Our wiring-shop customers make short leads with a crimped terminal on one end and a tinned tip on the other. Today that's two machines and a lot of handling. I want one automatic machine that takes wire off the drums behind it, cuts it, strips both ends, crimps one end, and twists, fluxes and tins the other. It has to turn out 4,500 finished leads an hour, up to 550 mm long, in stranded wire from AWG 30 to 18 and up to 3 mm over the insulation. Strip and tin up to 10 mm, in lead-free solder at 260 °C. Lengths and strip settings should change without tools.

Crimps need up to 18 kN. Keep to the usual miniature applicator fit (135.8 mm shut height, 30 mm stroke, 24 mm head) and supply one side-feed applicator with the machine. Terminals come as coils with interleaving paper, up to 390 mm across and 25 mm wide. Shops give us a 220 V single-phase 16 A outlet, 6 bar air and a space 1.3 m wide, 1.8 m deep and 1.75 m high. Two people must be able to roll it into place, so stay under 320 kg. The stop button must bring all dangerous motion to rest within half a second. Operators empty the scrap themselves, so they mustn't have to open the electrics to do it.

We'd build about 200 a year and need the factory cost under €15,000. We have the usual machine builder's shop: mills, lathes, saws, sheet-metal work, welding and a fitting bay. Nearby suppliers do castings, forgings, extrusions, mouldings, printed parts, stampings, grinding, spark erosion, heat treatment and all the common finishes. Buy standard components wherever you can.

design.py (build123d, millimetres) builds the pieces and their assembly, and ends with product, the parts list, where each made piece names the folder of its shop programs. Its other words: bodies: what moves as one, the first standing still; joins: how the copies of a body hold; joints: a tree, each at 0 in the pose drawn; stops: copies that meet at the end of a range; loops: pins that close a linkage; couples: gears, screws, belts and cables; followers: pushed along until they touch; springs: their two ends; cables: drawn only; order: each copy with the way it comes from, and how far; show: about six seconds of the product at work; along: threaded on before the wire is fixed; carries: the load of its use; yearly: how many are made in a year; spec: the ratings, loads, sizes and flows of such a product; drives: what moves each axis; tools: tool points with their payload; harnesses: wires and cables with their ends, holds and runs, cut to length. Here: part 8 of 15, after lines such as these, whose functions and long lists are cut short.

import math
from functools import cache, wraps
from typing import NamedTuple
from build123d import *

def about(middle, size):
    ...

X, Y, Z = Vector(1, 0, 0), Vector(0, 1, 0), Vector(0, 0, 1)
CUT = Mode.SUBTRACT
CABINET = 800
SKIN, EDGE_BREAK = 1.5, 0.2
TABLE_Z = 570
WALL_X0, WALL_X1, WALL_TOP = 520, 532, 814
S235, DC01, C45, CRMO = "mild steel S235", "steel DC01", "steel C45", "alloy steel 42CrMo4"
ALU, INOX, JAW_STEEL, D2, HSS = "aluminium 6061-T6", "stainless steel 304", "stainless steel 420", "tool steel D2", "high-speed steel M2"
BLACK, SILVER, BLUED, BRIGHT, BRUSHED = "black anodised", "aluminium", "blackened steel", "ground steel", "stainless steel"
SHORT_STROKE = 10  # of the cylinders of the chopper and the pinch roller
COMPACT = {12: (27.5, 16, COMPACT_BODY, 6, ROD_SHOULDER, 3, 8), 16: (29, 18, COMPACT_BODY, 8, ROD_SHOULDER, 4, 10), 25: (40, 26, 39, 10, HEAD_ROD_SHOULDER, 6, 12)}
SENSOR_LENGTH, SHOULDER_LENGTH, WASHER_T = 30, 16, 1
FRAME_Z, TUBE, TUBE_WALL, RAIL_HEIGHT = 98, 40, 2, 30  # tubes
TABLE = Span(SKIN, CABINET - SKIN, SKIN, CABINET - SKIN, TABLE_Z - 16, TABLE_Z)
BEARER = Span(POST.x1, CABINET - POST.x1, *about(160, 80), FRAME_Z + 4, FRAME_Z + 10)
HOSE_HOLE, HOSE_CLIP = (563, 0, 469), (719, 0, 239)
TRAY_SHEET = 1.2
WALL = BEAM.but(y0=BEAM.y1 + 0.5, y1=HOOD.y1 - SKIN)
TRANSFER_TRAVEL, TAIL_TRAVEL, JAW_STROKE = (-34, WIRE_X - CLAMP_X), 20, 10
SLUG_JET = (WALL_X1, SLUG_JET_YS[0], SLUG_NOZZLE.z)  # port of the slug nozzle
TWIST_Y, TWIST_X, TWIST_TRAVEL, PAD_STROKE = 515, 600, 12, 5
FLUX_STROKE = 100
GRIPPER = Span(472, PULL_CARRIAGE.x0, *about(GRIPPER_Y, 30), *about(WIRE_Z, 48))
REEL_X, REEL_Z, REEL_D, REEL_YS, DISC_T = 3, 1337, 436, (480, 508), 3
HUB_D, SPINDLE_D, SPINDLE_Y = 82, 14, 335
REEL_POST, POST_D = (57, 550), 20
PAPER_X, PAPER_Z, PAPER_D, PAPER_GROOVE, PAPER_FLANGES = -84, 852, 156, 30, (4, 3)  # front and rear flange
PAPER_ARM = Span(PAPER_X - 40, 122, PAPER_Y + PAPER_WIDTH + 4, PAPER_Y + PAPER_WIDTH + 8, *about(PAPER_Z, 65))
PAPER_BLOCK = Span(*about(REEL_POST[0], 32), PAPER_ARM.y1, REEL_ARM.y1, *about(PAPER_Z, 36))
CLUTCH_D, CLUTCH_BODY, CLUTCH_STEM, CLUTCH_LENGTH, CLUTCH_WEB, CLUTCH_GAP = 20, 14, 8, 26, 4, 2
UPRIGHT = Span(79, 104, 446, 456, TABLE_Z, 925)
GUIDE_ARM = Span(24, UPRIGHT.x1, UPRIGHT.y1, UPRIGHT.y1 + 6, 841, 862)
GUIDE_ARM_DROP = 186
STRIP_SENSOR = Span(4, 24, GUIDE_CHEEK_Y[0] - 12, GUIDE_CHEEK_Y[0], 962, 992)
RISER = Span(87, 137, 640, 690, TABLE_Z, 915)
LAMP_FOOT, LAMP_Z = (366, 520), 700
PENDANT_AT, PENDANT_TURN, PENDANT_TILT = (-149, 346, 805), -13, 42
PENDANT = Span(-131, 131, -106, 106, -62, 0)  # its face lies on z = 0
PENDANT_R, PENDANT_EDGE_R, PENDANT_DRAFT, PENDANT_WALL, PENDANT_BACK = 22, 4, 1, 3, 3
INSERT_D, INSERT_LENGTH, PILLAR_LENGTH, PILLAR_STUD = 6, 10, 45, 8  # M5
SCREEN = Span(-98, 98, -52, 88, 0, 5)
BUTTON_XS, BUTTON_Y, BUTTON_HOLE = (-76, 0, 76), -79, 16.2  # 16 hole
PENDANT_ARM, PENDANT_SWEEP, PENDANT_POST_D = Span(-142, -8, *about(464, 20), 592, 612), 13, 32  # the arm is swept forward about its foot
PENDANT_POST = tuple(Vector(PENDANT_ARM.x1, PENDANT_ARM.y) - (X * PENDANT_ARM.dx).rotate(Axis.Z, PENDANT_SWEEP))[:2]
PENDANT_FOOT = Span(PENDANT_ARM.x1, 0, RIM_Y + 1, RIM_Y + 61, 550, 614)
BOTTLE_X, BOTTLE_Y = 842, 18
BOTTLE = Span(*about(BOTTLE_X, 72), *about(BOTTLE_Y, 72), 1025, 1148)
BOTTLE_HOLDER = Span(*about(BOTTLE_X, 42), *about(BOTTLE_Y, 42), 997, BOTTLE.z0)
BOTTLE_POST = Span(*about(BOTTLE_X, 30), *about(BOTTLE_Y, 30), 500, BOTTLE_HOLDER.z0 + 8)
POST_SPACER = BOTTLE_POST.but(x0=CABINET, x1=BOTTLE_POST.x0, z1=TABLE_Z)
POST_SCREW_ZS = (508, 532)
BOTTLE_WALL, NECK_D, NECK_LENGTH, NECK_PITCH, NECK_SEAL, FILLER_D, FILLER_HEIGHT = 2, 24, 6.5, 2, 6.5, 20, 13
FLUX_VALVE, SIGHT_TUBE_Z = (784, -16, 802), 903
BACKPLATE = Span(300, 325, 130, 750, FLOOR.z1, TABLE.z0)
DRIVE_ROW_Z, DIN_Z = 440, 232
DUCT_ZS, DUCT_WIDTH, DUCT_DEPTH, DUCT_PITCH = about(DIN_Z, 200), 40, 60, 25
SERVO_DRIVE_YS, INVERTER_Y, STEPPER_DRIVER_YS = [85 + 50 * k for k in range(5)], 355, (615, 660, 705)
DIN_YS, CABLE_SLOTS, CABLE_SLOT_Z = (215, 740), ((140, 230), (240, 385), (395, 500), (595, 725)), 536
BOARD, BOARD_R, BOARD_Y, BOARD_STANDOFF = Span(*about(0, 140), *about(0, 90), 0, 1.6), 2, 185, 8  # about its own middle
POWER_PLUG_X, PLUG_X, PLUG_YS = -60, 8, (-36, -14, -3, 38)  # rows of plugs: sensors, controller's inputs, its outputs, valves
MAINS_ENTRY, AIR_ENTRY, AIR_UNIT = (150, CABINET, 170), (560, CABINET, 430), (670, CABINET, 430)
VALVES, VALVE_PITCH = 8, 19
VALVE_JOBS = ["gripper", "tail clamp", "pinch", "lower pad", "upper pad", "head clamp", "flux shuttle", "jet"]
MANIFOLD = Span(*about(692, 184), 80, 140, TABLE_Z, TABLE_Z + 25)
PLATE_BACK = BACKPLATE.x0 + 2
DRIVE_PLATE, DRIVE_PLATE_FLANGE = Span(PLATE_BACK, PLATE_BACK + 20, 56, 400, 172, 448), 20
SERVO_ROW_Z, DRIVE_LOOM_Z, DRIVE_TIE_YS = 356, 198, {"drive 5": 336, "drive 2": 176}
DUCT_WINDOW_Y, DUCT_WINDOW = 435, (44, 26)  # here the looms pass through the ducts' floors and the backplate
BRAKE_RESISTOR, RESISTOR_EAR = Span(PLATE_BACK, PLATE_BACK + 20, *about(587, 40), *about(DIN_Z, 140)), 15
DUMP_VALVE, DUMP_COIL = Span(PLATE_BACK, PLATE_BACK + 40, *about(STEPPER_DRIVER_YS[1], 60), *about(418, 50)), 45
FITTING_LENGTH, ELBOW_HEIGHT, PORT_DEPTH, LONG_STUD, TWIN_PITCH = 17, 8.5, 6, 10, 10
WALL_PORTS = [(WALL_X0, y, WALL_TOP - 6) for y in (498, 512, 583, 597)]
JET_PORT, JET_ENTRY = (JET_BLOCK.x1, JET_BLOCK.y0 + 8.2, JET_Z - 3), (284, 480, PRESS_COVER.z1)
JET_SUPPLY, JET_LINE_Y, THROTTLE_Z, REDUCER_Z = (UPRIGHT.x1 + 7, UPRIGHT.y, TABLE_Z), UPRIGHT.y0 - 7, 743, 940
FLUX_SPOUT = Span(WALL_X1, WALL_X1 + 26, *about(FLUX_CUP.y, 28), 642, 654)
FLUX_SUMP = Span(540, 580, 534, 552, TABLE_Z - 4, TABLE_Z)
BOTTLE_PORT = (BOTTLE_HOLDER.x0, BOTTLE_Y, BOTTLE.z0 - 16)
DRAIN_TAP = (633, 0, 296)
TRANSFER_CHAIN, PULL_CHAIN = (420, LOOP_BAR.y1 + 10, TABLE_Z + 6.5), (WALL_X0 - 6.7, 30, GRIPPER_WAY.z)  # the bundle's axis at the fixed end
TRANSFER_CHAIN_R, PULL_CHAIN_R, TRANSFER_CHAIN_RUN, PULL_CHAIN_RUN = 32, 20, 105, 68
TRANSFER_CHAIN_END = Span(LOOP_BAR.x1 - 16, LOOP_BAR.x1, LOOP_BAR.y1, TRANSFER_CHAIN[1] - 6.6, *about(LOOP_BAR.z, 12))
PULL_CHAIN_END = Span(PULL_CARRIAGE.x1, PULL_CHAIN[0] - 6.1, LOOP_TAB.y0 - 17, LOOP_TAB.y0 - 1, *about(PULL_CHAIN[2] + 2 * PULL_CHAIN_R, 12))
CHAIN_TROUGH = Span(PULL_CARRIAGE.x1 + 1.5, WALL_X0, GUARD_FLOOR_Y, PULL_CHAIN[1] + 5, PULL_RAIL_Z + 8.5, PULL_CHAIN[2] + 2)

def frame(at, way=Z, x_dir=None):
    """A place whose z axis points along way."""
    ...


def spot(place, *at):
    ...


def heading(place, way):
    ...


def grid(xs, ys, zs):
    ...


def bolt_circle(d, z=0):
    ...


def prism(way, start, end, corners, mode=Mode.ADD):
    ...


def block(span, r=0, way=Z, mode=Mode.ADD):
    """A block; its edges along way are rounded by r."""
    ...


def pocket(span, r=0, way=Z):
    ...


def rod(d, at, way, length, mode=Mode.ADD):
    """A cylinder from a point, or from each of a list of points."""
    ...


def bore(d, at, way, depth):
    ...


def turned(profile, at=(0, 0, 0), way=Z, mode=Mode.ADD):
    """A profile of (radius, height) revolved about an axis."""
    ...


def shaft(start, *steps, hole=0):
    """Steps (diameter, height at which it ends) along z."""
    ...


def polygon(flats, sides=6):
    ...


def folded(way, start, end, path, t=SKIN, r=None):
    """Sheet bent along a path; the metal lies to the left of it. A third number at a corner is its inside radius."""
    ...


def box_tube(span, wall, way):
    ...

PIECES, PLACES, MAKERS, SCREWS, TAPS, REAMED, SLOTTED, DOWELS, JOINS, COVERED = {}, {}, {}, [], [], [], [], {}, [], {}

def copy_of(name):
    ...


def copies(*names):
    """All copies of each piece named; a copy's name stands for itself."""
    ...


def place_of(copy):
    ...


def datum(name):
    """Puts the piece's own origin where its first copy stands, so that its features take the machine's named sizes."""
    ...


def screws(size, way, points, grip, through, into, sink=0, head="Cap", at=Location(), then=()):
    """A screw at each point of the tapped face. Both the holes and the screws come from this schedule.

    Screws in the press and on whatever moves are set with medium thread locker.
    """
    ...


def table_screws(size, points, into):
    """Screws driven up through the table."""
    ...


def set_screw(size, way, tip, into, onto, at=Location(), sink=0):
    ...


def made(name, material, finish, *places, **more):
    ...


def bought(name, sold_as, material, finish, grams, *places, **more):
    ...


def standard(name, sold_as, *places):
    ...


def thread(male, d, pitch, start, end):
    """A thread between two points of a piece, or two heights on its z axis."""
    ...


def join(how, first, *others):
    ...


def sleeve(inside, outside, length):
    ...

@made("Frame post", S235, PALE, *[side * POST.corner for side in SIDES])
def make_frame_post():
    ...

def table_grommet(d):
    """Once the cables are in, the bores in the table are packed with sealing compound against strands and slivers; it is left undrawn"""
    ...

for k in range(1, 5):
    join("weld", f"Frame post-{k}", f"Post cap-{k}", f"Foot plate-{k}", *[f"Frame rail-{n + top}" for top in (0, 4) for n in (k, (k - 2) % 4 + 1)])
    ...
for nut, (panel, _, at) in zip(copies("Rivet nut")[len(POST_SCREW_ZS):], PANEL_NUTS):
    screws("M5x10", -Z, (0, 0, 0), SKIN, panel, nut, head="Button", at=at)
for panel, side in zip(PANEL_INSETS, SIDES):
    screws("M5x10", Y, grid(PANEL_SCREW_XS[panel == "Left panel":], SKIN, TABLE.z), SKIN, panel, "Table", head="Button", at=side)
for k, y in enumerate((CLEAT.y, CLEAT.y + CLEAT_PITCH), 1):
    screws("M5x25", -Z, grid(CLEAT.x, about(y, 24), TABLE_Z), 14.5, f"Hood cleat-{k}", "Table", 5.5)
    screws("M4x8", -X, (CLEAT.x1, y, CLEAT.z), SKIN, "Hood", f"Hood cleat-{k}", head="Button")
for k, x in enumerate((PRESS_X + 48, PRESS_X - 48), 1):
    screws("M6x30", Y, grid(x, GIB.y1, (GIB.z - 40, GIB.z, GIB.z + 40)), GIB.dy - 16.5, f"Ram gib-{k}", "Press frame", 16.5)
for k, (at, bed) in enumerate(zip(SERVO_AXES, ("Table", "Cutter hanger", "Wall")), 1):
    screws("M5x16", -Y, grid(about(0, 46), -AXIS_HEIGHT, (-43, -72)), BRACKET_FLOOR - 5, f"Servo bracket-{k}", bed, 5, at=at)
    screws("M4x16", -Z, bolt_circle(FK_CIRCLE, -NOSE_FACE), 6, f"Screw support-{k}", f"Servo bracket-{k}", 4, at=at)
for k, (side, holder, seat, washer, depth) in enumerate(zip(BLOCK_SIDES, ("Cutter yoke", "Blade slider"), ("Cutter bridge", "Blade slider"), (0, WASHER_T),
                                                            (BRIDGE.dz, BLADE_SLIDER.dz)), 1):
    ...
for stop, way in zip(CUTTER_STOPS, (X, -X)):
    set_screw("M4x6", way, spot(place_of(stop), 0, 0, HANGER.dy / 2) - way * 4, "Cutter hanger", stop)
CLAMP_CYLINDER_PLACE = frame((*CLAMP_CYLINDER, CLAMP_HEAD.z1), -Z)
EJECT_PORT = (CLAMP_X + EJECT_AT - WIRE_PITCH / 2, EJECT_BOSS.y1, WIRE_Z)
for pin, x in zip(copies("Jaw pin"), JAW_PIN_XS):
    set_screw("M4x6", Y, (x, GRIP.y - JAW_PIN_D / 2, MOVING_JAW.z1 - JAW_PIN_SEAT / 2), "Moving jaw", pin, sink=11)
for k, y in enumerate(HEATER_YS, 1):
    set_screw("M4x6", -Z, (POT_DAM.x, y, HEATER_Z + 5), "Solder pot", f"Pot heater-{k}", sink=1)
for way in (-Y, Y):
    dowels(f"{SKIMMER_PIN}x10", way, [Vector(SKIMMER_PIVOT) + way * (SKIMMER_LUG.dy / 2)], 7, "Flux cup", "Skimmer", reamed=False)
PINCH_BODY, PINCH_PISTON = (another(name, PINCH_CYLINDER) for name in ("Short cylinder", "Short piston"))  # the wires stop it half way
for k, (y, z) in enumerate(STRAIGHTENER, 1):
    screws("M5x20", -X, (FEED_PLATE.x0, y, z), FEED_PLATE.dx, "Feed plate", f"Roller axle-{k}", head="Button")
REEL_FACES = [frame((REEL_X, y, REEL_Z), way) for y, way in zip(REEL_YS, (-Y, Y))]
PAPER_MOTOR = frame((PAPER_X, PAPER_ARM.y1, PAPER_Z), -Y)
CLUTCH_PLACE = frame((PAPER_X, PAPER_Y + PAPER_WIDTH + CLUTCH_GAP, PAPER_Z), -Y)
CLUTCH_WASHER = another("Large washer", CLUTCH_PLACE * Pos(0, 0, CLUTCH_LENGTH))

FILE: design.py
set_screw("M5x6", X, (-POST_D / 2, 0, 0), "Paper guide collar", "Reel post", PLACES["Paper guide collar"][0])
for k, at in enumerate(REEL_FACES, 1):
    screws("M4x8", Z, bolt_circle(60, DISC_T), DISC_T, f"Reel disc-{k}", f"Reel hub-{k}", head="Button", at=at)
    set_screw("M5x6", -X, (SPINDLE_D / 2, 0, DISC_T + 16.5), f"Reel hub-{k}", "Reel spindle", at)
    z = GUIDE_ARM.z - (k - 1) * GUIDE_ARM_DROP
    screws("M5x16", Y, (UPRIGHT.x, UPRIGHT.y1, z), UPRIGHT.dy, "Upright", f"Guide arm-{k}")
    screws("M4x10", Y, grid((31, 51), GUIDE_ARM.y1, z), GUIDE_ARM.dy, f"Guide arm-{k}", "Guide cheek")
screws("M5x16", Y, grid(about(PAPER_BLOCK.x, 18), PAPER_ARM.y1, about(PAPER_Z, 22))[::3], PAPER_ARM.dy, "Paper arm", "Paper block")
for z in about(PAPER_Z, 20):
    set_screw("M5x6", -X, (REEL_POST[0] + POST_D / 2, REEL_POST[1], z), "Paper block", "Reel post")
screws("M4x8", Z, grid(about(0, 60), 0, 0), 1, "Paper motor", "Paper arm", head="Button", at=PAPER_MOTOR)
set_screw("M4x6", -X, (2, 0, 5), "Clutch hub", "Paper motor shaft", CLUTCH_PLACE)
screws("M4x8", -Z, (0, 0, CLUTCH_LENGTH), WASHER_T, CLUTCH_WASHER, "Clutch hub", head="Button", at=CLUTCH_PLACE)
table_screws("M5x25", grid(about(UPRIGHT.x, 14), UPRIGHT.y, TABLE_Z), "Upright")
screws("M3x16", Y, grid(STRIP_SENSOR.x1 - 5, STRIP_SENSOR.y1, about(STRIP_SENSOR.z, 20)), STRIP_SENSOR.dy, "Strip sensor", "Guide cheek", head="Button")
screws("M4x8", X, grid(RISER.x1, RISER.y, (855, 900)), SKIN, "Cable riser", "Gearbox plate", RISER.dx - SKIN, head="Button")
table_screws("M6x30", (*LAMP_FOOT, TABLE_Z), "Lamp post")


# ======================================================================== Pendant
PENDANT_PLACE = Pos(*PENDANT_AT) * Rot(0, 0, PENDANT_TURN) * Rot(90 - PENDANT_TILT, 0, 0)
BUTTON_PLACES = [PENDANT_PLACE * Pos(x, BUTTON_Y, 0) for x in BUTTON_XS]
PENDANT_BOSSES = grid(about(0, PENDANT.dx - 36), about(0, PENDANT.dy - 36), PENDANT.z0 + PILLAR_LENGTH)
TOUCH_PANEL, STOP_BUTTON = "touch panel 7 inch, cut-out 176 x 122, 24 V 6 W", "emergency stop button 16 mm, 24 mm head, twist release, 2 NC"
BUTTON_THREAD = [thread(True, 16, 1, 0, -12)]


def pendant_shell(wall):
    """The housing's outside, or with wall its inside, drafted from the open back."""
    p = PENDANT
    with BuildPart(mode=Mode.PRIVATE) as shell:
        with BuildSketch(Plane.XY.offset(p.z0)):
            RectangleRounded(p.dx - 2 * wall, p.dy - 2 * wall, PENDANT_R - wall)
        extrude(amount=p.dz - wall, taper=PENDANT_DRAFT)
        fillet(shell.edges().group_by(Axis.Z)[-1], PENDANT_EDGE_R - wall)
    return shell.part


@made("Pendant housing", "ABS", "#f4f5f6 plastic", PENDANT_PLACE)
def make_pendant_housing():
    w, height, outside, inside = PENDANT_WALL, PENDANT.dz - PENDANT_WALL - PILLAR_LENGTH, pendant_shell(0), pendant_shell(PENDANT_WALL)
    r = INSERT_D / 2
    with BuildPart() as housing:
        add(outside)
        add(inside, mode=CUT)
        for at in PENDANT_BOSSES:
            turned([(r, 0), (r + 2.5, 0), (r + 2.7, height, 1), (r + 5, height), (r + 5, height + 1), (0, height + 1), (0, height), (r - 0.1, height, 1), (r, INSERT_LENGTH)], at)
        pocket((*about(0, 176), *about(SCREEN.y, 122), -w, 0), 2)
        bore(BUTTON_HOLE, grid(BUTTON_XS, BUTTON_Y, 0), -Z, w)
        with Locations(*[(x + 29, BUTTON_Y - 4, 0.2) for x in BUTTON_XS[:2]]):  # knock-outs for two more buttons
            Torus(7, 1, mode=CUT)
    return housing.part


@standard("Pendant insert", "INSERT M5x10", *[PENDANT_PLACE * frame(at, -Z) for at in PENDANT_BOSSES])
def make_pendant_insert():
    with BuildPart() as insert:
        shaft(-INSERT_LENGTH, (INSERT_D, 0), hole=5)
    return insert.part


@bought("Pendant pillar", "hexagon spacer M5 x 45, male and female", "brass", "nickel", 21, *[PENDANT_PLACE * Pos(*at) for at in PENDANT_BOSSES],
        threads=[thread(True, 5, 0.8, 0, PILLAR_STUD)])
def make_pendant_pillar():
    with BuildPart() as pillar:
        prism(Z, -PILLAR_LENGTH, 0, polygon(8))
        shaft(0, (5, PILLAR_STUD))
    return pillar.part


@made("Pendant back", S235, "dark grey paint", PENDANT_PLACE)
def make_pendant_back():
    foot, up = spot(PENDANT_PLACE.inverse(), *PENDANT_POST, 0), heading(PENDANT_PLACE.inverse(), Z)
    outside = PENDANT.z0 - PENDANT_BACK
    with BuildPart() as back:
        block(PENDANT.but(z0=outside, z1=PENDANT.z0), PENDANT_R)
        bore(24, foot + up * ((outside - foot.Z) / up.Z), Z, PENDANT_BACK)  # the cables come up the post
    return back.part


@made("Pendant post", S235, "#26282a paint", Pos(*PENDANT_POST, PENDANT_ARM.z0))
def make_pendant_post():
    with BuildPart() as post:
        shaft(0, (PENDANT_POST_D, 260), hole=PENDANT_POST_D - 4)
        split(bisect_by=Plane(PLACES["Pendant post"][0].inverse() * PENDANT_PLACE).offset(PENDANT.z0 - PENDANT_BACK), keep=Keep.BOTTOM)
    return post.part


@bought("Post grommet", "push-in cable grommet 28 x 26, 16 long", "rubber", "black rubber", 2.8, frame((*PENDANT_POST, PENDANT_ARM.z0), -Z))
def make_post_grommet():
    return table_grommet(PENDANT_POST_D - 4)


join("press", "Pendant post", "Post grommet")


@made("Pendant arm", S235, "#4a4d4e paint", Location((*PENDANT_POST, PENDANT_ARM.z0), (0, 0, PENDANT_SWEEP)))
def make_pendant_arm():
    a = PENDANT_ARM
    with BuildPart() as arm:
        box_tube((0, a.dx + a.dy, *about(0, a.dy), 0, a.dz), TUBE_WALL, X)
        split(bisect_by=Plane(origin=(a.dx, 0, 0), z_dir=(-X).rotate(Axis.Z, -PENDANT_SWEEP)))  # mitre on the foot
        bore(PENDANT_POST_D, (0, 0, 0), Z, a.dz)
    return arm.part


@made("Pendant foot", S235, "#4a4d4e paint", PENDANT_FOOT.corner)
def make_pendant_foot():
    with BuildPart() as foot, datum("Pendant foot"):
        block(PENDANT_FOOT, 3, X)
    return foot.part


@bought("Touch panel", TOUCH_PANEL, "ABS", "#77797b plastic", 620, PENDANT_PLACE)
def make_touch_panel():
    with BuildPart() as panel:
        block(SCREEN, 6)
        chamfer(panel.edges().group_by(Axis.Z)[-1], 1.5)
        block((*about(0, 175), *about(SCREEN.y, 121), -34, 0), 3)
        pocket((*about(0, 154), *about(SCREEN.y + 4, 86), SCREEN.z1 - 2, SCREEN.z1))
    return panel.part


@bought("Touch glass", TOUCH_PANEL, "glass", "#c3c7d0 plastic", 53, PENDANT_PLACE)
def make_touch_glass():
    with BuildPart() as glass:
        block((*about(0, 154), *about(SCREEN.y + 4, 86), SCREEN.z1 - 2, SCREEN.z1 - 0.5))
    return glass.part


def push_button(head):
    with BuildPart() as button:  # 16 device
        turned([(0, -30), (7, -30), (7, -12), (8, -12), (8, 0), *head])
    return button.part


FLUSH_HEAD = [(12, 0), (12, 6, 1), (10, 6), (10, 10, 2), (0, 10)]


@bought("Start button", "panel push button 16 mm, momentary, green, 1 NO", "PC", "#35b44a plastic", 14, BUTTON_PLACES[0], threads=BUTTON_THREAD)
def make_start_button():
    return push_button(FLUSH_HEAD)


@bought("Reset button", "panel push button 16 mm, momentary, yellow, 1 NO", "PC", "#f0d820 plastic", 14, BUTTON_PLACES[1], threads=BUTTON_THREAD)
def make_reset_button():
    return push_button(FLUSH_HEAD)


@bought("Stop button", STOP_BUTTON, "PC", "#d01820 plastic", 18, BUTTON_PLACES[2], threads=BUTTON_THREAD)
def make_stop_button():
    return push_button([(10, 0), (10, 4), (6, 4), (6, 7), (12, 7), (12, 15, 5), (0, 16)])


@bought("Button nut", "panel nut M16 x 1", "brass", "nickel steel", 3, *[at * Pos(0, 0, -PENDANT_WALL) for at in BUTTON_PLACES], threads=[thread(False, 16, 1, 0, -4)])
def make_button_nut():
    with BuildPart() as nut:
        prism(Z, -4, 0, polygon(19))
        bore(16, (0, 0, 0), -Z, 4)
    return nut.part


join("weld", "Pendant post", "Pendant back", "Pendant arm")
join("weld", "Pendant arm", "Pendant foot")
join("glue", "Touch panel", "Touch glass")
join("press", "Pendant housing", *copies("Pendant insert"))  # knurled, and melted in
for k, at in enumerate(PENDANT_BOSSES, 1):
    screws("M5x10", Z, (*at[:2], PENDANT.z0), PENDANT_BACK, "Pendant back", f"Pendant pillar-{k}", head="Button", at=PENDANT_PLACE)
screws("M3x6", Z, grid(about(0, 186), about(SCREEN.y, 100), 0), PENDANT_WALL, "Pendant housing", "Touch panel", at=PENDANT_PLACE, head="Button")
screws("M6x20", X, grid(SKIN, about(PENDANT_FOOT.y, 40), TABLE.z), PENDANT_FOOT.dx + SKIN, ["Pendant foot", "Left panel"], "Table")


# ======================================================================== Flux bottle
BOTTLE_NECK = Pos(BOTTLE_X, BOTTLE_Y, BOTTLE.z0)


@made("Bottle post", "aluminium 6063-T6", "#7d7f7e anodised", Pos(BOTTLE_X, BOTTLE_Y, BOTTLE_POST.z0))
def make_bottle_post():
    half = BOTTLE_POST.dx / 2
    with BuildPart() as post:
        block((-half, half, -half, half, 0, BOTTLE_POST.dz), 2)
        with PolarLocations(half, 4):  # slot B6
            prism(Z, 0, BOTTLE_POST.dz, [(0, -3.1), (0, 3.1), (-1.5, 3.1), (-1.5, 5.5), (-3, 5.5), (-5.5, 3), (-5.5, -3), (-3, -5.5), (-1.5, -5.5), (-1.5, -3.1)], CUT)
        chamfer(post.faces().filter_by(Axis.Z).edges(), EDGE_BREAK)
    return post.part


@made("Post spacer", ALU, SILVER, POST_SPACER.corner)
def make_post_spacer():
    with BuildPart() as spacer, datum("Post spacer"):
        block(POST_SPACER)
    return spacer.part


@made("Bottle holder", "acetal (POM)", "white plastic", BOTTLE_NECK, threads=[thread(False, NECK_D, NECK_PITCH, 0, -NECK_LENGTH)])
def make_bottle_holder():
    with BuildPart() as holder, datum("Bottle holder"):
        block(BOTTLE_HOLDER, 5)
        pocket((*about(BOTTLE_X, BOTTLE_POST.dx), *about(BOTTLE_Y, BOTTLE_POST.dy), BOTTLE_HOLDER.z0, BOTTLE_POST.z1), 2)
        bore(NECK_D, BOTTLE_NECK.position, -Z, NECK_LENGTH + NECK_SEAL)
        bore(5, BOTTLE_NECK.position, -Z, BOTTLE.z0 - BOTTLE_PORT[2] + 1.5)
        bore(2.5, BOTTLE_PORT, X, BOTTLE_HOLDER.dx / 2)  # outlet
    return holder.part


@bought("Bottle seal", "sealing ring 23.5 x 16 x 8, EPDM", "rubber", "black rubber", 2, BOTTLE_NECK * Pos(0, 0, -NECK_LENGTH - NECK_SEAL))
def make_bottle_seal():
    return sleeve(16, NECK_D - 0.5, NECK_SEAL + 1.5)


def flask(wall, past=0):
    """The bottle's outside, or with wall its inside; past lengthens both necks."""
    with BuildPart(mode=Mode.PRIVATE) as body:
        block((*about(0, BOTTLE.dx - 2 * wall), *about(0, BOTTLE.dy - 2 * wall), wall, BOTTLE.dz - wall), 12 - wall)
        fillet(body.edges().group_by(Axis.Z)[0] + body.edges().group_by(Axis.Z)[-1], 6 - wall)
        shaft(-NECK_LENGTH - past, (NECK_D - 2 * wall, BOTTLE.dz / 2), (FILLER_D - 2 * wall, BOTTLE.dz + FILLER_HEIGHT + past))
        if wall:
            rims = body.edges().filter_by(GeomType.CIRCLE).filter_by(lambda e: e.is_closed and abs(abs(e.arc_center.Z - BOTTLE.dz / 2) - BOTTLE.dz / 2 + wall) < 0.01)
            fillet(rims, wall + 0.5)
    return body.part


@made("Flux bottle", "HDPE", "#ecece6 plastic", BOTTLE_NECK,
      threads=[thread(True, NECK_D, NECK_PITCH, 0, -NECK_LENGTH), thread(True, FILLER_D, NECK_PITCH, BOTTLE.dz + 2, BOTTLE.dz + FILLER_HEIGHT)])
def make_flux_bottle():
    outside, inside = flask(0), flask(BOTTLE_WALL)
    with BuildPart() as bottle:
        add(outside)
        add(inside, mode=CUT)
    return bottle.part


@bought("Bottle cap", "vented screw cap 20 x 2", "PP", "white plastic", 3, BOTTLE_NECK * Pos(0, 0, BOTTLE.dz + 2), threads=[thread(False, 20, 2, 0, 11)])
def make_bottle_cap():
    with BuildPart() as cap:
        turned([(10, 0), (12, 0), (12, 14, 1.5), (0.5, 14), (0.5, 11), (10, 11)])
    return cap.part


@bought("Flux valve", "needle valve with wall bracket, 4 mm hose, PVDF", "PVDF", "#d8d6cc plastic", 45, Pos(*FLUX_VALVE))
def make_flux_valve():
    with BuildPart() as valve:
        shaft(-16, (20, -11), (26, 11), (20, 16))
        with datum("Flux valve"):
            block((FLUX_VALVE[0], BOTTLE_POST.x0 + 2, FLUX_VALVE[1] + 4, FLUX_VALVE[1] + 8, *about(FLUX_VALVE[2], 16)))
            block((BOTTLE_POST.x0, BOTTLE_POST.x0 + 9, FLUX_VALVE[1] + 4, BOTTLE_POST.y0, *about(FLUX_VALVE[2], 30)))
    return valve.part


@bought("Sight tube", "drip sight glass 10 x 42, 4 mm hose", "glass", "#c9cbc8 plastic", 12, Pos(BOTTLE_POST.x0, BOTTLE_Y - 10.5, SIGHT_TUBE_Z))
def make_sight_tube():
    with BuildPart() as tube:
        block((-8, 0, -4.5, 14, -21, 21), 2, X)
    return tube.part


for k, z in enumerate(POST_SCREW_ZS, 1):
    screws("M5x65", -X, (TABLE.x1, BOTTLE_Y, z), BOTTLE_POST.x1 - TABLE.x1 - 6, ["Bottle post", "Post spacer"], f"Rivet nut-{k}", 6)
screws("M3x12", -Y, (BOTTLE_X + 10.5, BOTTLE_POST.y1, BOTTLE_HOLDER.z0 + 4), BOTTLE_HOLDER.y1 - BOTTLE_POST.y1, "Bottle holder", "Bottle post")
screws("M3x20", Y, grid(BOTTLE_X - 10.5, BOTTLE_POST.y0, about(FLUX_VALVE[2], 22)), BOTTLE_POST.y0 - FLUX_VALVE[1] - 4, "Flux valve", "Bottle post")
screws("M3x12", X, grid(BOTTLE_POST.x0, BOTTLE_Y - 10.5, about(SIGHT_TUBE_Z, 32)), 5, "Sight tube", "Bottle post", 3)


# ======================================================================== Electrics and air


def on_backplate(y, z, off=0):
    """z points out of the plate toward the door, x upward."""
    return frame((BACKPLATE.x0 - off, y, z), -X, Z)


def on_drive_plate(y, z):
    """z points out of the plate toward the right door, x upward."""
    return frame((DRIVE_PLATE.x1, y, z), X, Z)


DUCT, DUCT_LENGTH = "slotted wiring duct 40 x 60 with cover, 525 long", DIN_YS[1] - DIN_YS[0]
DUCT_PLACES = [on_backplate(DIN_YS[0], z) for z in DUCT_ZS]
PANEL_UNITS = {  # width, height, depth
    "Servo drive": (40, 168, 170), "Inverter": (72, 143, 138), "Stepper driver": (34, 118, 76), "Heater relay": (45, 60, 23), "Heater breaker": (35.6, 85, 76.5),
    "Contactor": (45, 58, 81.5), "Power supply": (60, 125, 121.5), "Safety relay": (22.5, 99, 117), "Controller": (130, 100, 78), "Temperature module": (45, 100, 78),
    "Terminal row": (29 * 5.2, 47.7, 50.5)}
DRIVE_FLANGE = 12


@made("Backplate", "galvanised steel DX51D", "zinc steel", BACKPLATE.corner)
def make_backplate():
    b = BACKPLATE
    with BuildPart() as plate, datum("Backplate"):
        folded(Y, b.y0, b.y1, [(b.x1, b.z1), (b.x0, b.z1), (b.x0, b.z0), (b.x1, b.z0)], 2)
        for ys in CABLE_SLOTS:
            pocket((b.x0, b.x0 + 2, *ys, *about(CABLE_SLOT_Z, 22)), 8, X)
        for z in DUCT_ZS:  # wider than the ducts' windows, so that the looms touch no steel
            pocket((b.x0, b.x0 + 2, *about(DUCT_WINDOW_Y, DUCT_WINDOW[0] + 8), *about(z, DUCT_WINDOW[1] + 4)), 12, X)
    return plate.part


@made("Drive plate", "galvanised steel DX51D", "zinc steel", DRIVE_PLATE.corner)
def make_drive_plate():
    p, face = DRIVE_PLATE, DRIVE_PLATE.x1 - 2
    with BuildPart() as plate, datum("Drive plate"):
        folded(Y, p.y0, p.y1, [(p.x0, p.z1 + DRIVE_PLATE_FLANGE), (p.x0, p.z1), (face, p.z1), (face, p.z0), (p.x0, p.z0), (p.x0, p.z0 - DRIVE_PLATE_FLANGE)], 2)
    return plate.part


def book_drive(width, height, depth):
    """A drive on a flanged heat sink, with sockets on its front."""
    with BuildPart() as drive:
        block((*about(0, height), *about(0, width), 0, 4))
        block((*about(0, height - 2 * DRIVE_FLANGE), *about(0, width), 4, depth - 8), 2)
        for x in (-0.25 * height, 0, 0.25 * height):
            block((*about(x, 0.18 * height), -7, 7, depth - 8, depth))
    return drive.part


def din_module(width, height, depth):
    """A housing that hooks behind both lips of a 35 x 7.5 rail."""
    with BuildPart() as module:
        block((*about(0, height), *about(0, width), 3, 0.75 * depth))
        block((*about(0, 0.55 * height), *about(0, width), 3, depth))
        pocket((-17.5, 17.5, *about(0, width), 6.5, 7.5))
        pocket((-15, 15, *about(0, width), 3, 7.5))
    return module.part


@bought("Servo drive", "bus servo drive with quick-stop input and safe torque off, 400 W, 230 V, 2.8 A, 40 x 168 x 170 over its plugs", "aluminium and plastic", "dark grey plastic", 1000,
        *[on_drive_plate(y, SERVO_ROW_Z) for y in SERVO_DRIVE_YS])
def make_servo_drive():
    return book_drive(*PANEL_UNITS["Servo drive"])


@bought("Inverter", "frequency inverter with brake chopper and safe torque off, 750 W, 230 V, 4.2 A, 72 x 143 x 138", "aluminium and plastic", "dark grey plastic", 1100, on_drive_plate(INVERTER_Y, SERVO_ROW_Z))
def make_inverter():
    return book_drive(*PANEL_UNITS["Inverter"])


@bought("Stepper driver", "stepper driver with RS-485 indexer, 24 V, 3 A, 34 x 118 x 76", "aluminium and plastic", "black plastic", 250, *[on_backplate(y, DRIVE_ROW_Z) for y in STEPPER_DRIVER_YS])
def make_stepper_driver():
    return book_drive(*PANEL_UNITS["Stepper driver"])


@bought("DIN rail", "DIN rail 35 x 7.5, 525 long", "steel", "zinc steel", 170, on_backplate(DIN_YS[0], DIN_Z))
def make_din_rail():
    half = [(13.5, 0), (13.5, 6.5), (17.5, 6.5), (17.5, 7.5), (12.5, 7.5), (12.5, 1)]
    with BuildPart() as rail:
        prism(Y, 0, DIN_YS[1] - DIN_YS[0], half + [(-u, v) for u, v in half[::-1]])
    return rail.part


@bought("Heater breaker", "circuit breaker 2-pole C6 230 V, rail clip", "PA6", "white plastic", 135, on_backplate(240, DIN_Z))
def make_heater_breaker():
    return din_module(*PANEL_UNITS["Heater breaker"])


@bought("Contactor", "contactor 3-pole 9 A with NC mirror contact, coil 24 V DC, rail clip", "PA6", "grey plastic", 130, on_backplate(285, DIN_Z))
def make_contactor():
    return din_module(*PANEL_UNITS["Contactor"])


@bought("Power supply", "rail power supply 24 V 10 A 240 W, rail clip", "aluminium", SILVER, 700, on_backplate(345, DIN_Z))
def make_power_supply():
    return din_module(*PANEL_UNITS["Power supply"])


@bought("Safety relay", "safety relay, 3 two-channel inputs, 3 instant contacts and 2 delayed by 0.3 s, 6 A, 22.5 wide, 24 V, rail clip", "PA6", "yellow plastic", 200, on_backplate(395, DIN_Z))
def make_safety_relay():
    return din_module(*PANEL_UNITS["Safety relay"])


@bought("Controller", "PLC CPU with two bus ports, 16 in, 14 out, 130 wide, 24 V, rail clip", "PC-ABS", "grey plastic", 520, on_backplate(475, DIN_Z))
def make_controller():
    return din_module(*PANEL_UNITS["Controller"])


@bought("Temperature module", "PLC analogue module, 4 in, 2 out, 45 wide, 24 V, rail clip", "PC-ABS", "grey plastic", 180, on_backplate(564, DIN_Z))
def make_temperature_module():
    return din_module(*PANEL_UNITS["Temperature module"])


@bought("Terminal row", "plug-in rail terminals 2.5 mm2 24 A, row of 29 with six 2 A fuse terminals and one of 5 A, rail clip", "PA6", "grey plastic", 225, on_backplate(662, DIN_Z))
def make_terminal_row():
    return din_module(*PANEL_UNITS["Terminal row"])


@bought("Wiring duct", DUCT, "PVC", "grey plastic", 200, *DUCT_PLACES)
def make_wiring_duct():
    with BuildPart() as duct:
        block((*about(0, DUCT_WIDTH), 0, DUCT_LENGTH, 0, DUCT_DEPTH))
        pocket((*about(0, DUCT_WIDTH - 4), 0, DUCT_LENGTH, 2, DUCT_DEPTH))
        with Locations((0, DUCT_LENGTH / 2, DUCT_DEPTH / 2 + 4)), GridLocations(0, DUCT_PITCH, 1, DUCT_LENGTH // DUCT_PITCH - 1):
            Box(DUCT_WIDTH, 14, DUCT_DEPTH - 8, mode=CUT)
        pocket((*about(0, DUCT_WINDOW[1]), *about(DUCT_WINDOW_Y - DIN_YS[0], DUCT_WINDOW[0]), 0, 2), 10)  # cut by the fitter
    return duct.part


@bought("Duct cover", DUCT, "PVC", "grey plastic", 60, *DUCT_PLACES)
def make_duct_cover():
    with BuildPart() as cover:
        block((*about(0, DUCT_WIDTH + 3), 0, DUCT_LENGTH, DUCT_DEPTH - 4, DUCT_DEPTH + 1.5))
        pocket((*about(0, DUCT_WIDTH), 0, DUCT_LENGTH, 0, DUCT_DEPTH))
    return cover.part


@bought("Heater relay", "solid state relay 10 A, 24 to 380 V AC, control 3 to 32 V DC", "aluminium and plastic", "black plastic", 103, on_backplate(155, DIN_Z))
def make_heater_relay():
    width, height, depth = PANEL_UNITS["Heater relay"]
    with BuildPart() as relay:
        block((*about(0, height), *about(0, width), 0, depth), 2)
        for x in about(0, 52):
            pocket((*about(x, 14), -5, 5, 3, depth))
    return relay.part


@bought("Brake resistor", "braking resistor 150 ohm 80 W in an aluminium case, 140 x 40 x 20, with leads", "aluminium", SILVER, 190, BRAKE_RESISTOR.corner)
def make_brake_resistor():
    """Takes the motor's energy as the inverter stops the press at the top."""
    r = BRAKE_RESISTOR
    with BuildPart() as resistor, datum("Brake resistor"):
        block(r.but(x1=r.x0 + SKIN), 3, X)
        block(r.but(z0=r.z0 + RESISTOR_EAR, z1=r.z1 - RESISTOR_EAR))
        with GridLocations(0, 6, 1, 6):
            pocket((r.x1 - 2, r.x1, *about(r.y, 3), r.z0, r.z1))
    return resistor.part


BOARD_PLACE = on_backplate(BOARD_Y, DRIVE_ROW_Z, BOARD_STANDOFF)
BOARD_HOLES = grid(about(0, BOARD.dx - 10), about(0, BOARD.dy - 10), -BOARD_STANDOFF) + grid(about(PLUG_X, 72), -9, -BOARD_STANDOFF)


@made("Interface board", "FR4", "green", BOARD_PLACE)
def make_interface_board():
    with BuildPart() as board:
        block(BOARD, BOARD_R)
    return board.part


@bought("Board spacer", "spacer sleeve 3.4 x 7 x 8, nylon", "PA6", "white plastic", 0.3, *[BOARD_PLACE * Pos(*p) for p in BOARD_HOLES])
def make_board_spacer():
    return sleeve(3.4, 7, BOARD_STANDOFF)


@bought("Mains gland", "cable gland M20 x 1.5", "PA6", "black plastic", 12, frame(MAINS_ENTRY, Y), threads=[thread(True, 20, 1.5, 0, -9)])
def make_mains_gland():
    with BuildPart() as gland:
        turned([(0, -9), (10, -9), (10, 0), (11.5, 0), (11.5, 26, 5), (0, 26)])
        prism(Z, 0, 5, polygon(24))
        bore(7.1, (0, 0, -9), Z, 35)  # drawn tight on the cord
    return gland.part


@bought("Gland nut", "panel nut M20 x 1.5", "PA6", "black plastic", 3, frame(Vector(MAINS_ENTRY) - Y * SKIN, Y), threads=[thread(False, 20, 1.5, 0, -6)])
def make_gland_nut():
    with BuildPart() as nut:
        prism(Z, -6, 0, polygon(26))
        bore(20, (0, 0, 0), -Z, 6)
    return nut.part


@bought("Grommet", "rubber grommet 16 x 12, panel 1.5", "rubber", "black rubber", 1.5, frame(HOSE_HOLE, Y), frame(AIR_ENTRY, -Y), frame(JET_ENTRY, -Z))
def make_grommet():
    with BuildPart() as grommet:
        shaft(-2, (18, 0), (16, SKIN), (18, SKIN + 2), hole=12)
    return grommet.part


@bought("Air unit", "air service unit G1/4 with dump valve, filter-regulator and lubricator, 800 L/min", "aluminium and plastic", "grey paint", 400, Pos(*AIR_UNIT),
        threads=[thread(False, 13.16, 1.337, (47 * side, 30, 0), (34 * side, 30, 0)) for side in (-1, 1)])
def make_air_unit():
    with BuildPart() as unit:
        block((-47, 47, 10, 50, -18, 18), 4)
        block((-7, 7, 0, 10, -34, 34))
        for x in about(0, 54):  # bowls
            turned([(0, -88), (4, -88), (4, -78), (16, -74, 6), (16, -18), (0, -18)], (x, 30, 0))
        rod(30, (27, 30, 18), Z, 50)  # regulator
        rod(16, (-27, 30, 18), Z, 22)  # sight dome
        rod(36, (27, 50, 0), Y, 20)  # gauge
        for side in (-1, 1):
            bore(13.16, (47 * side, 30, 0), X * -side, 13)  # G1/4 port
        bore(8, (-47, 30, 0), X, 94)
    return unit.part


DUMP_PORTS = [frame((DUMP_VALVE.x, y, DUMP_VALVE.z), way) for y, way in ((DUMP_VALVE.y1, Y), (DUMP_VALVE.y0, -Y))]  # in, out
DUMP_EXHAUST, GAUGE_PORT = frame((DUMP_VALVE.x, DUMP_VALVE.y, DUMP_VALVE.z0), -Z), frame((DUMP_VALVE.x1, DUMP_VALVE.y, DUMP_VALVE.z), X)


@bought("Dump valve", "soft-start and dump solenoid valve 3/2, G1/4, gauge port G1/8, 24 V DC 2.5 W", "aluminium", SILVER, 260, DUMP_VALVE.corner,
        threads=[thread(False, d, pitch, *[spot(DUMP_VALVE.corner.inverse() * at, 0, 0, z) for z in (0, -depth)])
                 for d, pitch, depth, places in ((13.16, 1.337, 13, (*DUMP_PORTS, DUMP_EXHAUST)), (9.73, 0.907, 9, (GAUGE_PORT,))) for at in places])
def make_dump_valve():
    """Drawn open; without current it shuts off the supply and vents the manifold."""
    v = DUMP_VALVE
    with BuildPart() as valve, datum("Dump valve"):
        block(v, 3, X)
        block((*about(v.x, 22), *about(v.y, 30), v.z1, v.z1 + DUMP_COIL), 2)  # coil and plug
        for at in (*DUMP_PORTS, DUMP_EXHAUST):
            bore(13.16, at.position, heading(at, -Z), 13)  # G1/4 port
        bore(8, DUMP_PORTS[0].position, -Y, v.dy)
        bore(9.73, GAUGE_PORT.position, -X, 9)  # G1/8 port
        bore(3, GAUGE_PORT.position, -X, v.dx / 2)
    return valve.part


@bought("Pressure switch", "air pressure switch G1/8, set to 4.5 bar, 24 V, with lead", "brass", "nickel", 45, GAUGE_PORT, threads=[thread(True, 9.73, 0.907, 0, -7)])
def make_pressure_switch():
    with BuildPart() as switch:
        shaft(-7, (9.73, 0), (18, 36))
        prism(Z, 0, 12, polygon(19))
    return switch.part


VALVE_PLACES = [Pos(MANIFOLD.x + (k - (VALVES - 1) / 2) * VALVE_PITCH, MANIFOLD.y, MANIFOLD.z1) for k in range(VALVES)]
GALLERIES = grid(MANIFOLD.x0, (MANIFOLD.y - 20, MANIFOLD.y, MANIFOLD.y + 20), MANIFOLD.z - 2)  # exhaust, supply, exhaust


@bought("Manifold", "valve manifold, 8 stations, G1/4", "aluminium", SILVER, 560, MANIFOLD.corner,
        threads=[thread(False, 13.16, 1.337, *[Vector(x, y, z) - MANIFOLD.corner.position + X * depth for depth in (0, 11)]) for x, y, z in GALLERIES])
def make_manifold():
    with BuildPart() as manifold, datum("Manifold"):
        block(MANIFOLD, 2, X)
        bore(9, GALLERIES, X, MANIFOLD.dx - 15)
        bore(13.16, GALLERIES, X, 11)  # G1/4 port
    return manifold.part


@bought("Solenoid valve", "pneumatic manifold solenoid valve 5/2, outlets G1/8, 24 V DC 2.5 W", "aluminium", SILVER, 121, *VALVE_PLACES,
        threads=[thread(False, 9.73, 0.907, (0, y, 27), (0, y, 19)) for y in about(0, 19)])
def make_solenoid_valve():
    with BuildPart() as valve:
        block((-9, 9, -35, 42, 0, 27), 1.5, Y)
        block((-8.5, 8.5, 42, 76, 2, 52), 2)  # coil and plug
        bore(9.73, grid(0, about(0, 19), 27), -Z, 8)
    return valve.part


DIN_MODULES = ["Terminal row", "Temperature module", "Controller", "Safety relay", "Power supply", "Contactor", "Heater breaker"]
join("clamp", "DIN rail", *DIN_MODULES)  # each hooks on with its own spring clip
for name, pitch, across_pitch, plate in (("Servo drive", 156, 0, "Drive plate"), ("Inverter", 131, 60, "Drive plate"), ("Stepper driver", 108, 0, "Backplate")):
    for copy, at in zip(copies(name), PLACES[name]):
        screws("M4x8", -Z, [(side * pitch / 2, side * across_pitch / 2, 0) for side in (-1, 1)], 4, copy, plate, head="Button", at=at)
screws("M4x8", -X, grid(PLATE_BACK, (140, 265, 390), about(DRIVE_PLATE.z, DRIVE_PLATE.dz + 24)), 2, "Drive plate", "Backplate", head="Button")  # bare zinc on zinc, which earths it
for name, grip in (("DIN rail", 1), ("Wiring duct", 2)):
    for copy, at in zip(copies(name), PLACES[name]):
        screws("M4x8", -Z, grid(0, (12.5, 262.5, 512.5), 0), grip, copy, "Backplate", head="Button", at=at)
screws("M4x8", -Z, grid(about(0, 47.6), 0, 0), 3, "Heater relay", "Backplate", head="Button", at=PLACES["Heater relay"][0])
screws("M4x8", -X, grid(PLATE_BACK, BRAKE_RESISTOR.y, about(BRAKE_RESISTOR.z, BRAKE_RESISTOR.dz - RESISTOR_EAR)), SKIN, "Brake resistor", "Backplate", head="Button")
screws("M4x8", X, [(PLATE_BACK, DUMP_VALVE.y + side * 22.5, DUMP_VALVE.z + side * 17) for side in (-1, 1)], PLATE_BACK - BACKPLATE.x0, "Backplate", "Dump valve", head="Button")
for k, at in enumerate(BOARD_HOLES, 1):
    screws("M3x12", -Z, at, BOARD_STANDOFF + 1.6, ["Interface board", f"Board spacer-{k}"], "Backplate", at=BOARD_PLACE)
for k, y in enumerate((BEARER.y, CABINET - BEARER.y), 1):
    screws("M5x10", -Z, (BACKPLATE.x + 3, y, BEARER.z1), 2 + SKIN, ["Backplate", "Floor pan"], f"Castor bearer-{k}", head="Button", then=[Z * RAIL_HEIGHT])
    screws("M5x10", Z, (BACKPLATE.x + 3, y, TABLE.z0), 2, "Backplate", "Table", head="Button", then=[Z * -RAIL_HEIGHT])
screws("M5x10", Y, grid(AIR_UNIT[0], CABINET, about(AIR_UNIT[2], 48)), SKIN, "Rear panel", "Air unit", head="Button")
screws("M4x35", -Z, grid(about(MANIFOLD.x, MANIFOLD.dx - 14), about(MANIFOLD.y, 20), TABLE_Z), MANIFOLD.dz, "Manifold", "Table", head="Button")
for copy, at in zip(copies("Solenoid valve"), VALVE_PLACES):
    screws("M3x20", -Z, [(-5, -22, 0), (5, 22, 0)], 14, copy, "Manifold", 13, at=at)


# ======================================================================== Fittings
PORTS = []  # the copy with the tapped port, and the fitting in it


def fittings(name, *seats):
    """Places of the fittings of one kind, from (copy, place on the port's mouth)."""
    PORTS.extend((copy_of(owner), f"{name}-{k}") for k, (owner, _) in enumerate(seats, 1))
    return [at for _, at in seats]


def compact_ports(owner, size, stroke, *swivels):
    mouths = [(0, -COMPACT[size][0] / 2, z) for z in (-6, 6 - COMPACT[size][2] - stroke)]
    return [(owner, frame(spot(place_of(owner), *at), heading(place_of(owner), -Y), way)) for at, way in zip(mouths, swivels or (None, None))]


def push_in(d, tube, stud=5, stud_length=3.5):
    with BuildPart() as fitting:
        shaft(-stud_length, (stud, 0), (d - 1, FITTING_LENGTH - 3), (d - 3, FITTING_LENGTH - 1.5), (d, FITTING_LENGTH), hole=tube / 2)
        prism(Z, 0, 5, polygon(d * 0.86))
        bore(tube / 2, (0, 0, 0), Z, 5)
        bore(tube, (0, 0, FITTING_LENGTH), -Z, 11)
    return fitting.part


def push_in_elbow(stud_length):
    with BuildPart() as elbow:
        shaft(-stud_length, (5, 0), (9, 13.5))
        rod(8.5, (0, 0, ELBOW_HEIGHT), X, FITTING_LENGTH)
        bore(2, (0, 0, -stud_length), Z, ELBOW_HEIGHT + stud_length)
        bore(4, (-2, 0, ELBOW_HEIGHT), X, FITTING_LENGTH + 2)
    return elbow.part


def branch_mouths(count):
    return [(0, (k - (count - 1) / 2) * TWIN_PITCH, 30) for k in range(count)]


def branch_fitting(count):
    mouths = branch_mouths(count)
    with BuildPart() as fitting:
        shaft(-6, (9.73, 0), (12, 12))
        block((-5, 5, *about(0, count * TWIN_PITCH), 9, 16), 4)
        rod(9, mouths, -Z, 15)
        bore(4, mouths, -Z, 19)
        bore(3, (0, mouths[0][1], 13), Y, (count - 1) * TWIN_PITCH)
        bore(4, (0, 0, -6), Z, 21)
    return fitting.part


M5_STUD, G18_STUD, G14_STUD = [thread(True, 5, 0.8, 0, -3.5)], [thread(True, 9.73, 0.907, 0, -6)], [thread(True, 13.16, 1.337, 0, -8)]

@bought("Tube fitting", "miniature push-in fitting M5, 4 mm tube", "brass", "nickel steel", 4, *fittings(
    "Tube fitting", *[("Wall", frame(Vector(at) + X * x, way)) for x, way in ((0, -X), (WALL.dx, X)) for at in WALL_PORTS],
    *[("Gripper body", Pos(GRIPPER.x0 + 13, y, GRIPPER.z1)) for y in about(GRIPPER.y, 12)],
    *[("Table", frame((x, y, TABLE.z0), -Z)) for x, y in ((FLUX_SUMP.x, FLUX_SUMP.y), JET_SUPPLY[:2])],
    *compact_ports(PINCH_BODY, 16, SHORT_STROKE), *compact_ports("Pad cylinder-2", 12, PAD_STROKE)), threads=M5_STUD)
def make_tube_fitting():
    return push_in(9, 4)


@bought("Tube elbow", "miniature push-in elbow M5 with throttle, 4 mm tube", "brass and PBT", "black plastic", 4, *fittings(
    "Tube elbow", *compact_ports("Pad cylinder-1", 12, PAD_STROKE, Vector(0, -1, 2).normalized(), Z),
    *compact_ports("Head cylinder", 25, JAW_STROKE, Y, Y), *compact_ports("Flux cylinder", 16, FLUX_STROKE, X, -Y),
    *[("Clamp cylinder", frame(spot(CLAMP_CYLINDER_PLACE, 9.5, 0, z), X, way)) for z, way in ((-6, Y), (-47, Vector(0, 1, -3)))],
    ("Beam", frame(SLUG_JET, X, -Y)), ("Carrier chute", frame(EJECT_PORT, Y, -Z)),
    *compact_ports("Short cylinder-1", 16, SHORT_STROKE, X, Vector(2, 0, 1).normalized())), threads=[thread(True, 5, 0.8, 0, -2.4)])
def make_tube_elbow():
    return push_in_elbow(2.4)


@bought("Flux elbow", "push-in elbow M5, thread 10 long, 4 mm tube, PP", "PP", "white plastic", 2,
        *fittings("Flux elbow", ("Bottle holder", frame(BOTTLE_PORT, -X, -Z)), ("Flux spout", frame((FLUX_SPOUT.x1, FLUX_SPOUT.y, FLUX_SPOUT.z), X, Y))),
        threads=[thread(True, 5, 0.8, 0, -LONG_STUD)])
def make_flux_elbow():
    return push_in_elbow(LONG_STUD)


@bought("Jet fitting", "miniature push-in fitting M5, 6 mm tube", "brass", "nickel steel", 4, *fittings(
    "Jet fitting", ("Table", Pos(*JET_SUPPLY)), ("Jet block", frame(JET_PORT, X))), threads=M5_STUD)
def make_jet_fitting():
    return push_in(10, 6)


@bought("Valve fitting", "miniature push-in fitting G1/8, 4 mm tube", "brass", "nickel steel", 14, *fittings(
    "Valve fitting", *[(valve, at * Pos(0, y, 27)) for valve, at, job in zip(copies("Solenoid valve"), VALVE_PLACES, VALVE_JOBS)
                       if job not in ("lower pad", "jet") for y in about(0, 19)]), threads=G18_STUD)
def make_valve_fitting():
    return push_in(13, 4, 9.73, 6)


@bought("Twin fitting", "push-in Y fitting G1/8, two 4 mm tubes", "brass and PBT", "black plastic", 14,
        *[VALVE_PLACES[VALVE_JOBS.index("lower pad")] * Location((0, y, 27), (0, 0, 90)) for y in about(0, 19)], threads=G18_STUD)
def make_twin_fitting():
    return branch_fitting(2)


@bought("Triple fitting", "push-in branch fitting G1/8, three 4 mm tubes", "brass and PBT", "black plastic", 17, VALVE_PLACES[-1] * Pos(0, -9.5, 27), threads=G18_STUD)
def make_triple_fitting():
    return branch_fitting(3)


@bought("Valve plug", "blanking plug G1/8 with seal", "brass", "nickel steel", 7, VALVE_PLACES[-1] * Pos(0, 9.5, 27), threads=G18_STUD)
def make_valve_plug():
    with BuildPart() as plug:
        shaft(-6, (9.73, 0), (14, 3))
        prism(Z, -1, 3, polygon(5), CUT)
    return plug.part


@bought("Supply fitting", "short push-in fitting G1/4, 8 mm tube", "brass", "nickel steel", 20, frame(GALLERIES[1], -X), frame(Vector(AIR_UNIT) + (-47, 30, 0), -X),
        *DUMP_PORTS, threads=G14_STUD)
def make_supply_fitting():
    return push_in(17, 8, 13.16, 8)


@bought("Silencer", "sintered silencer G1/4", "sintered bronze", "bronze", 14, *[frame(at, -X) for at in GALLERIES[::2]], DUMP_EXHAUST, threads=G14_STUD)
def make_silencer():
    with BuildPart() as silencer:
        turned([(4, -8), (6.58, -8), (6.58, 4), (5, 20), (0, 20), (0, 17), (3, 17)])
        prism(Z, 0, 4, polygon(15))
        bore(6, (0, 0, 0), Z, 4)
    return silencer.part


@bought("Drain tap", "miniature shut-off tap for 4 mm tube, self-adhesive foot", "PVC", "black plastic", 2, frame(DRAIN_TAP, -Y, Vector(4, 0, -3)))
def make_drain_tap():
    with BuildPart() as tap:
        block((-10, 10, -5, 5, 0, 9), 3, X)
        bore(2.5, (-10, 0, 4.5), X, 20)
    return tap.part


def drag_chain(side, lug, bundle, r, lower, upper):
    """From the clamp at its fixed end along x, round the bend and back; lower and upper are the straight runs."""
    h = side / 2
    with BuildPart() as chain:
        for half, start, mode in ((h, -5, Mode.ADD), (h - 1.5, 5, CUT)):
            with BuildSketch(Plane.XZ), Locations((lower, r)):
                SlotCenterPoint((-upper, 0), (0, 0), 2 * (r + half))
                SlotCenterPoint((-upper, 0), (0, 0), 2 * (r - half), mode=CUT)
                Polygon((start - lower, -2 * r), (2 * r, -2 * r), (2 * r, 2 * r), (-upper, 2 * r), (-upper, 0), (start - lower, 0), align=None, mode=Mode.INTERSECT)
            extrude(amount=half, both=True, mode=mode)
        block(lug)
        bore(bundle, (-5, 0, 0), X, 10)
        for k in range(int(upper // 15)):  # gaps between the links' cross bars
            pocket((*about(lower - 15 * k - 7, 6), 1.5 - h, h - 1.5, 2 * r - h, 2 * r + h))
    return chain.part


TRANSFER_LINKS = "miniature drag chain 10 x 10 inside, R 32, travel 270, with end brackets"
PULL_LINKS = "miniature drag chain 9 x 9 inside, R 20, travel 660, with end brackets"


@bought("Transfer chain", TRANSFER_LINKS, "PA6", "black plastic", 30, Pos(*TRANSFER_CHAIN))
def make_transfer_chain():
    return drag_chain(13, (-5, 15, 6, 16, -6.5, 0), 9, TRANSFER_CHAIN_R, TRANSFER_CHAIN_RUN, TRANSFER_CHAIN[0] + TRANSFER_CHAIN_RUN - TRANSFER_CHAIN_END.x0)


@bought("Pull chain", PULL_LINKS, "PA6", "black plastic", 32, frame(PULL_CHAIN, Z, -Y))
def make_pull_chain():
    return drag_chain(12, (-5, 15, 0, WALL_X0 - PULL_CHAIN[0], 5, 16), 8, PULL_CHAIN_R, PULL_CHAIN_RUN, PULL_CHAIN_END.y1 - PULL_CHAIN[1] + PULL_CHAIN_RUN)


@bought("Chain end", "side lug for the last link of a miniature drag chain, 16 x 12, two M3", "PA6", "black plastic", 0.7,
        frame((TRANSFER_CHAIN_END.x, TRANSFER_CHAIN_END.y0, TRANSFER_CHAIN_END.z), Y), frame((PULL_CHAIN_END.x0, PULL_CHAIN_END.y, PULL_CHAIN_END.z), X))
def make_chain_end():
    with BuildPart() as bracket:
        block((*about(0, PULL_CHAIN_END.dy), *about(0, PULL_CHAIN_END.dz), 0, PULL_CHAIN_END.dx), 2)
    return bracket.part


@made("Chain trough", INOX, BRUSHED, CHAIN_TROUGH.corner)
def make_chain_trough():
    """The chain's lower run lies in it, above the path of the guide block."""
    t, floor = CHAIN_TROUGH, PULL_CHAIN[2] - 6
    with BuildPart() as trough, datum("Chain trough"):
        folded(Y, t.y0, t.y1, [(t.x1, t.z0), (t.x1, floor), (t.x0 + TRAY_SHEET, floor), (t.x0 + TRAY_SHEET, t.z1)], TRAY_SHEET)
    return trough.part
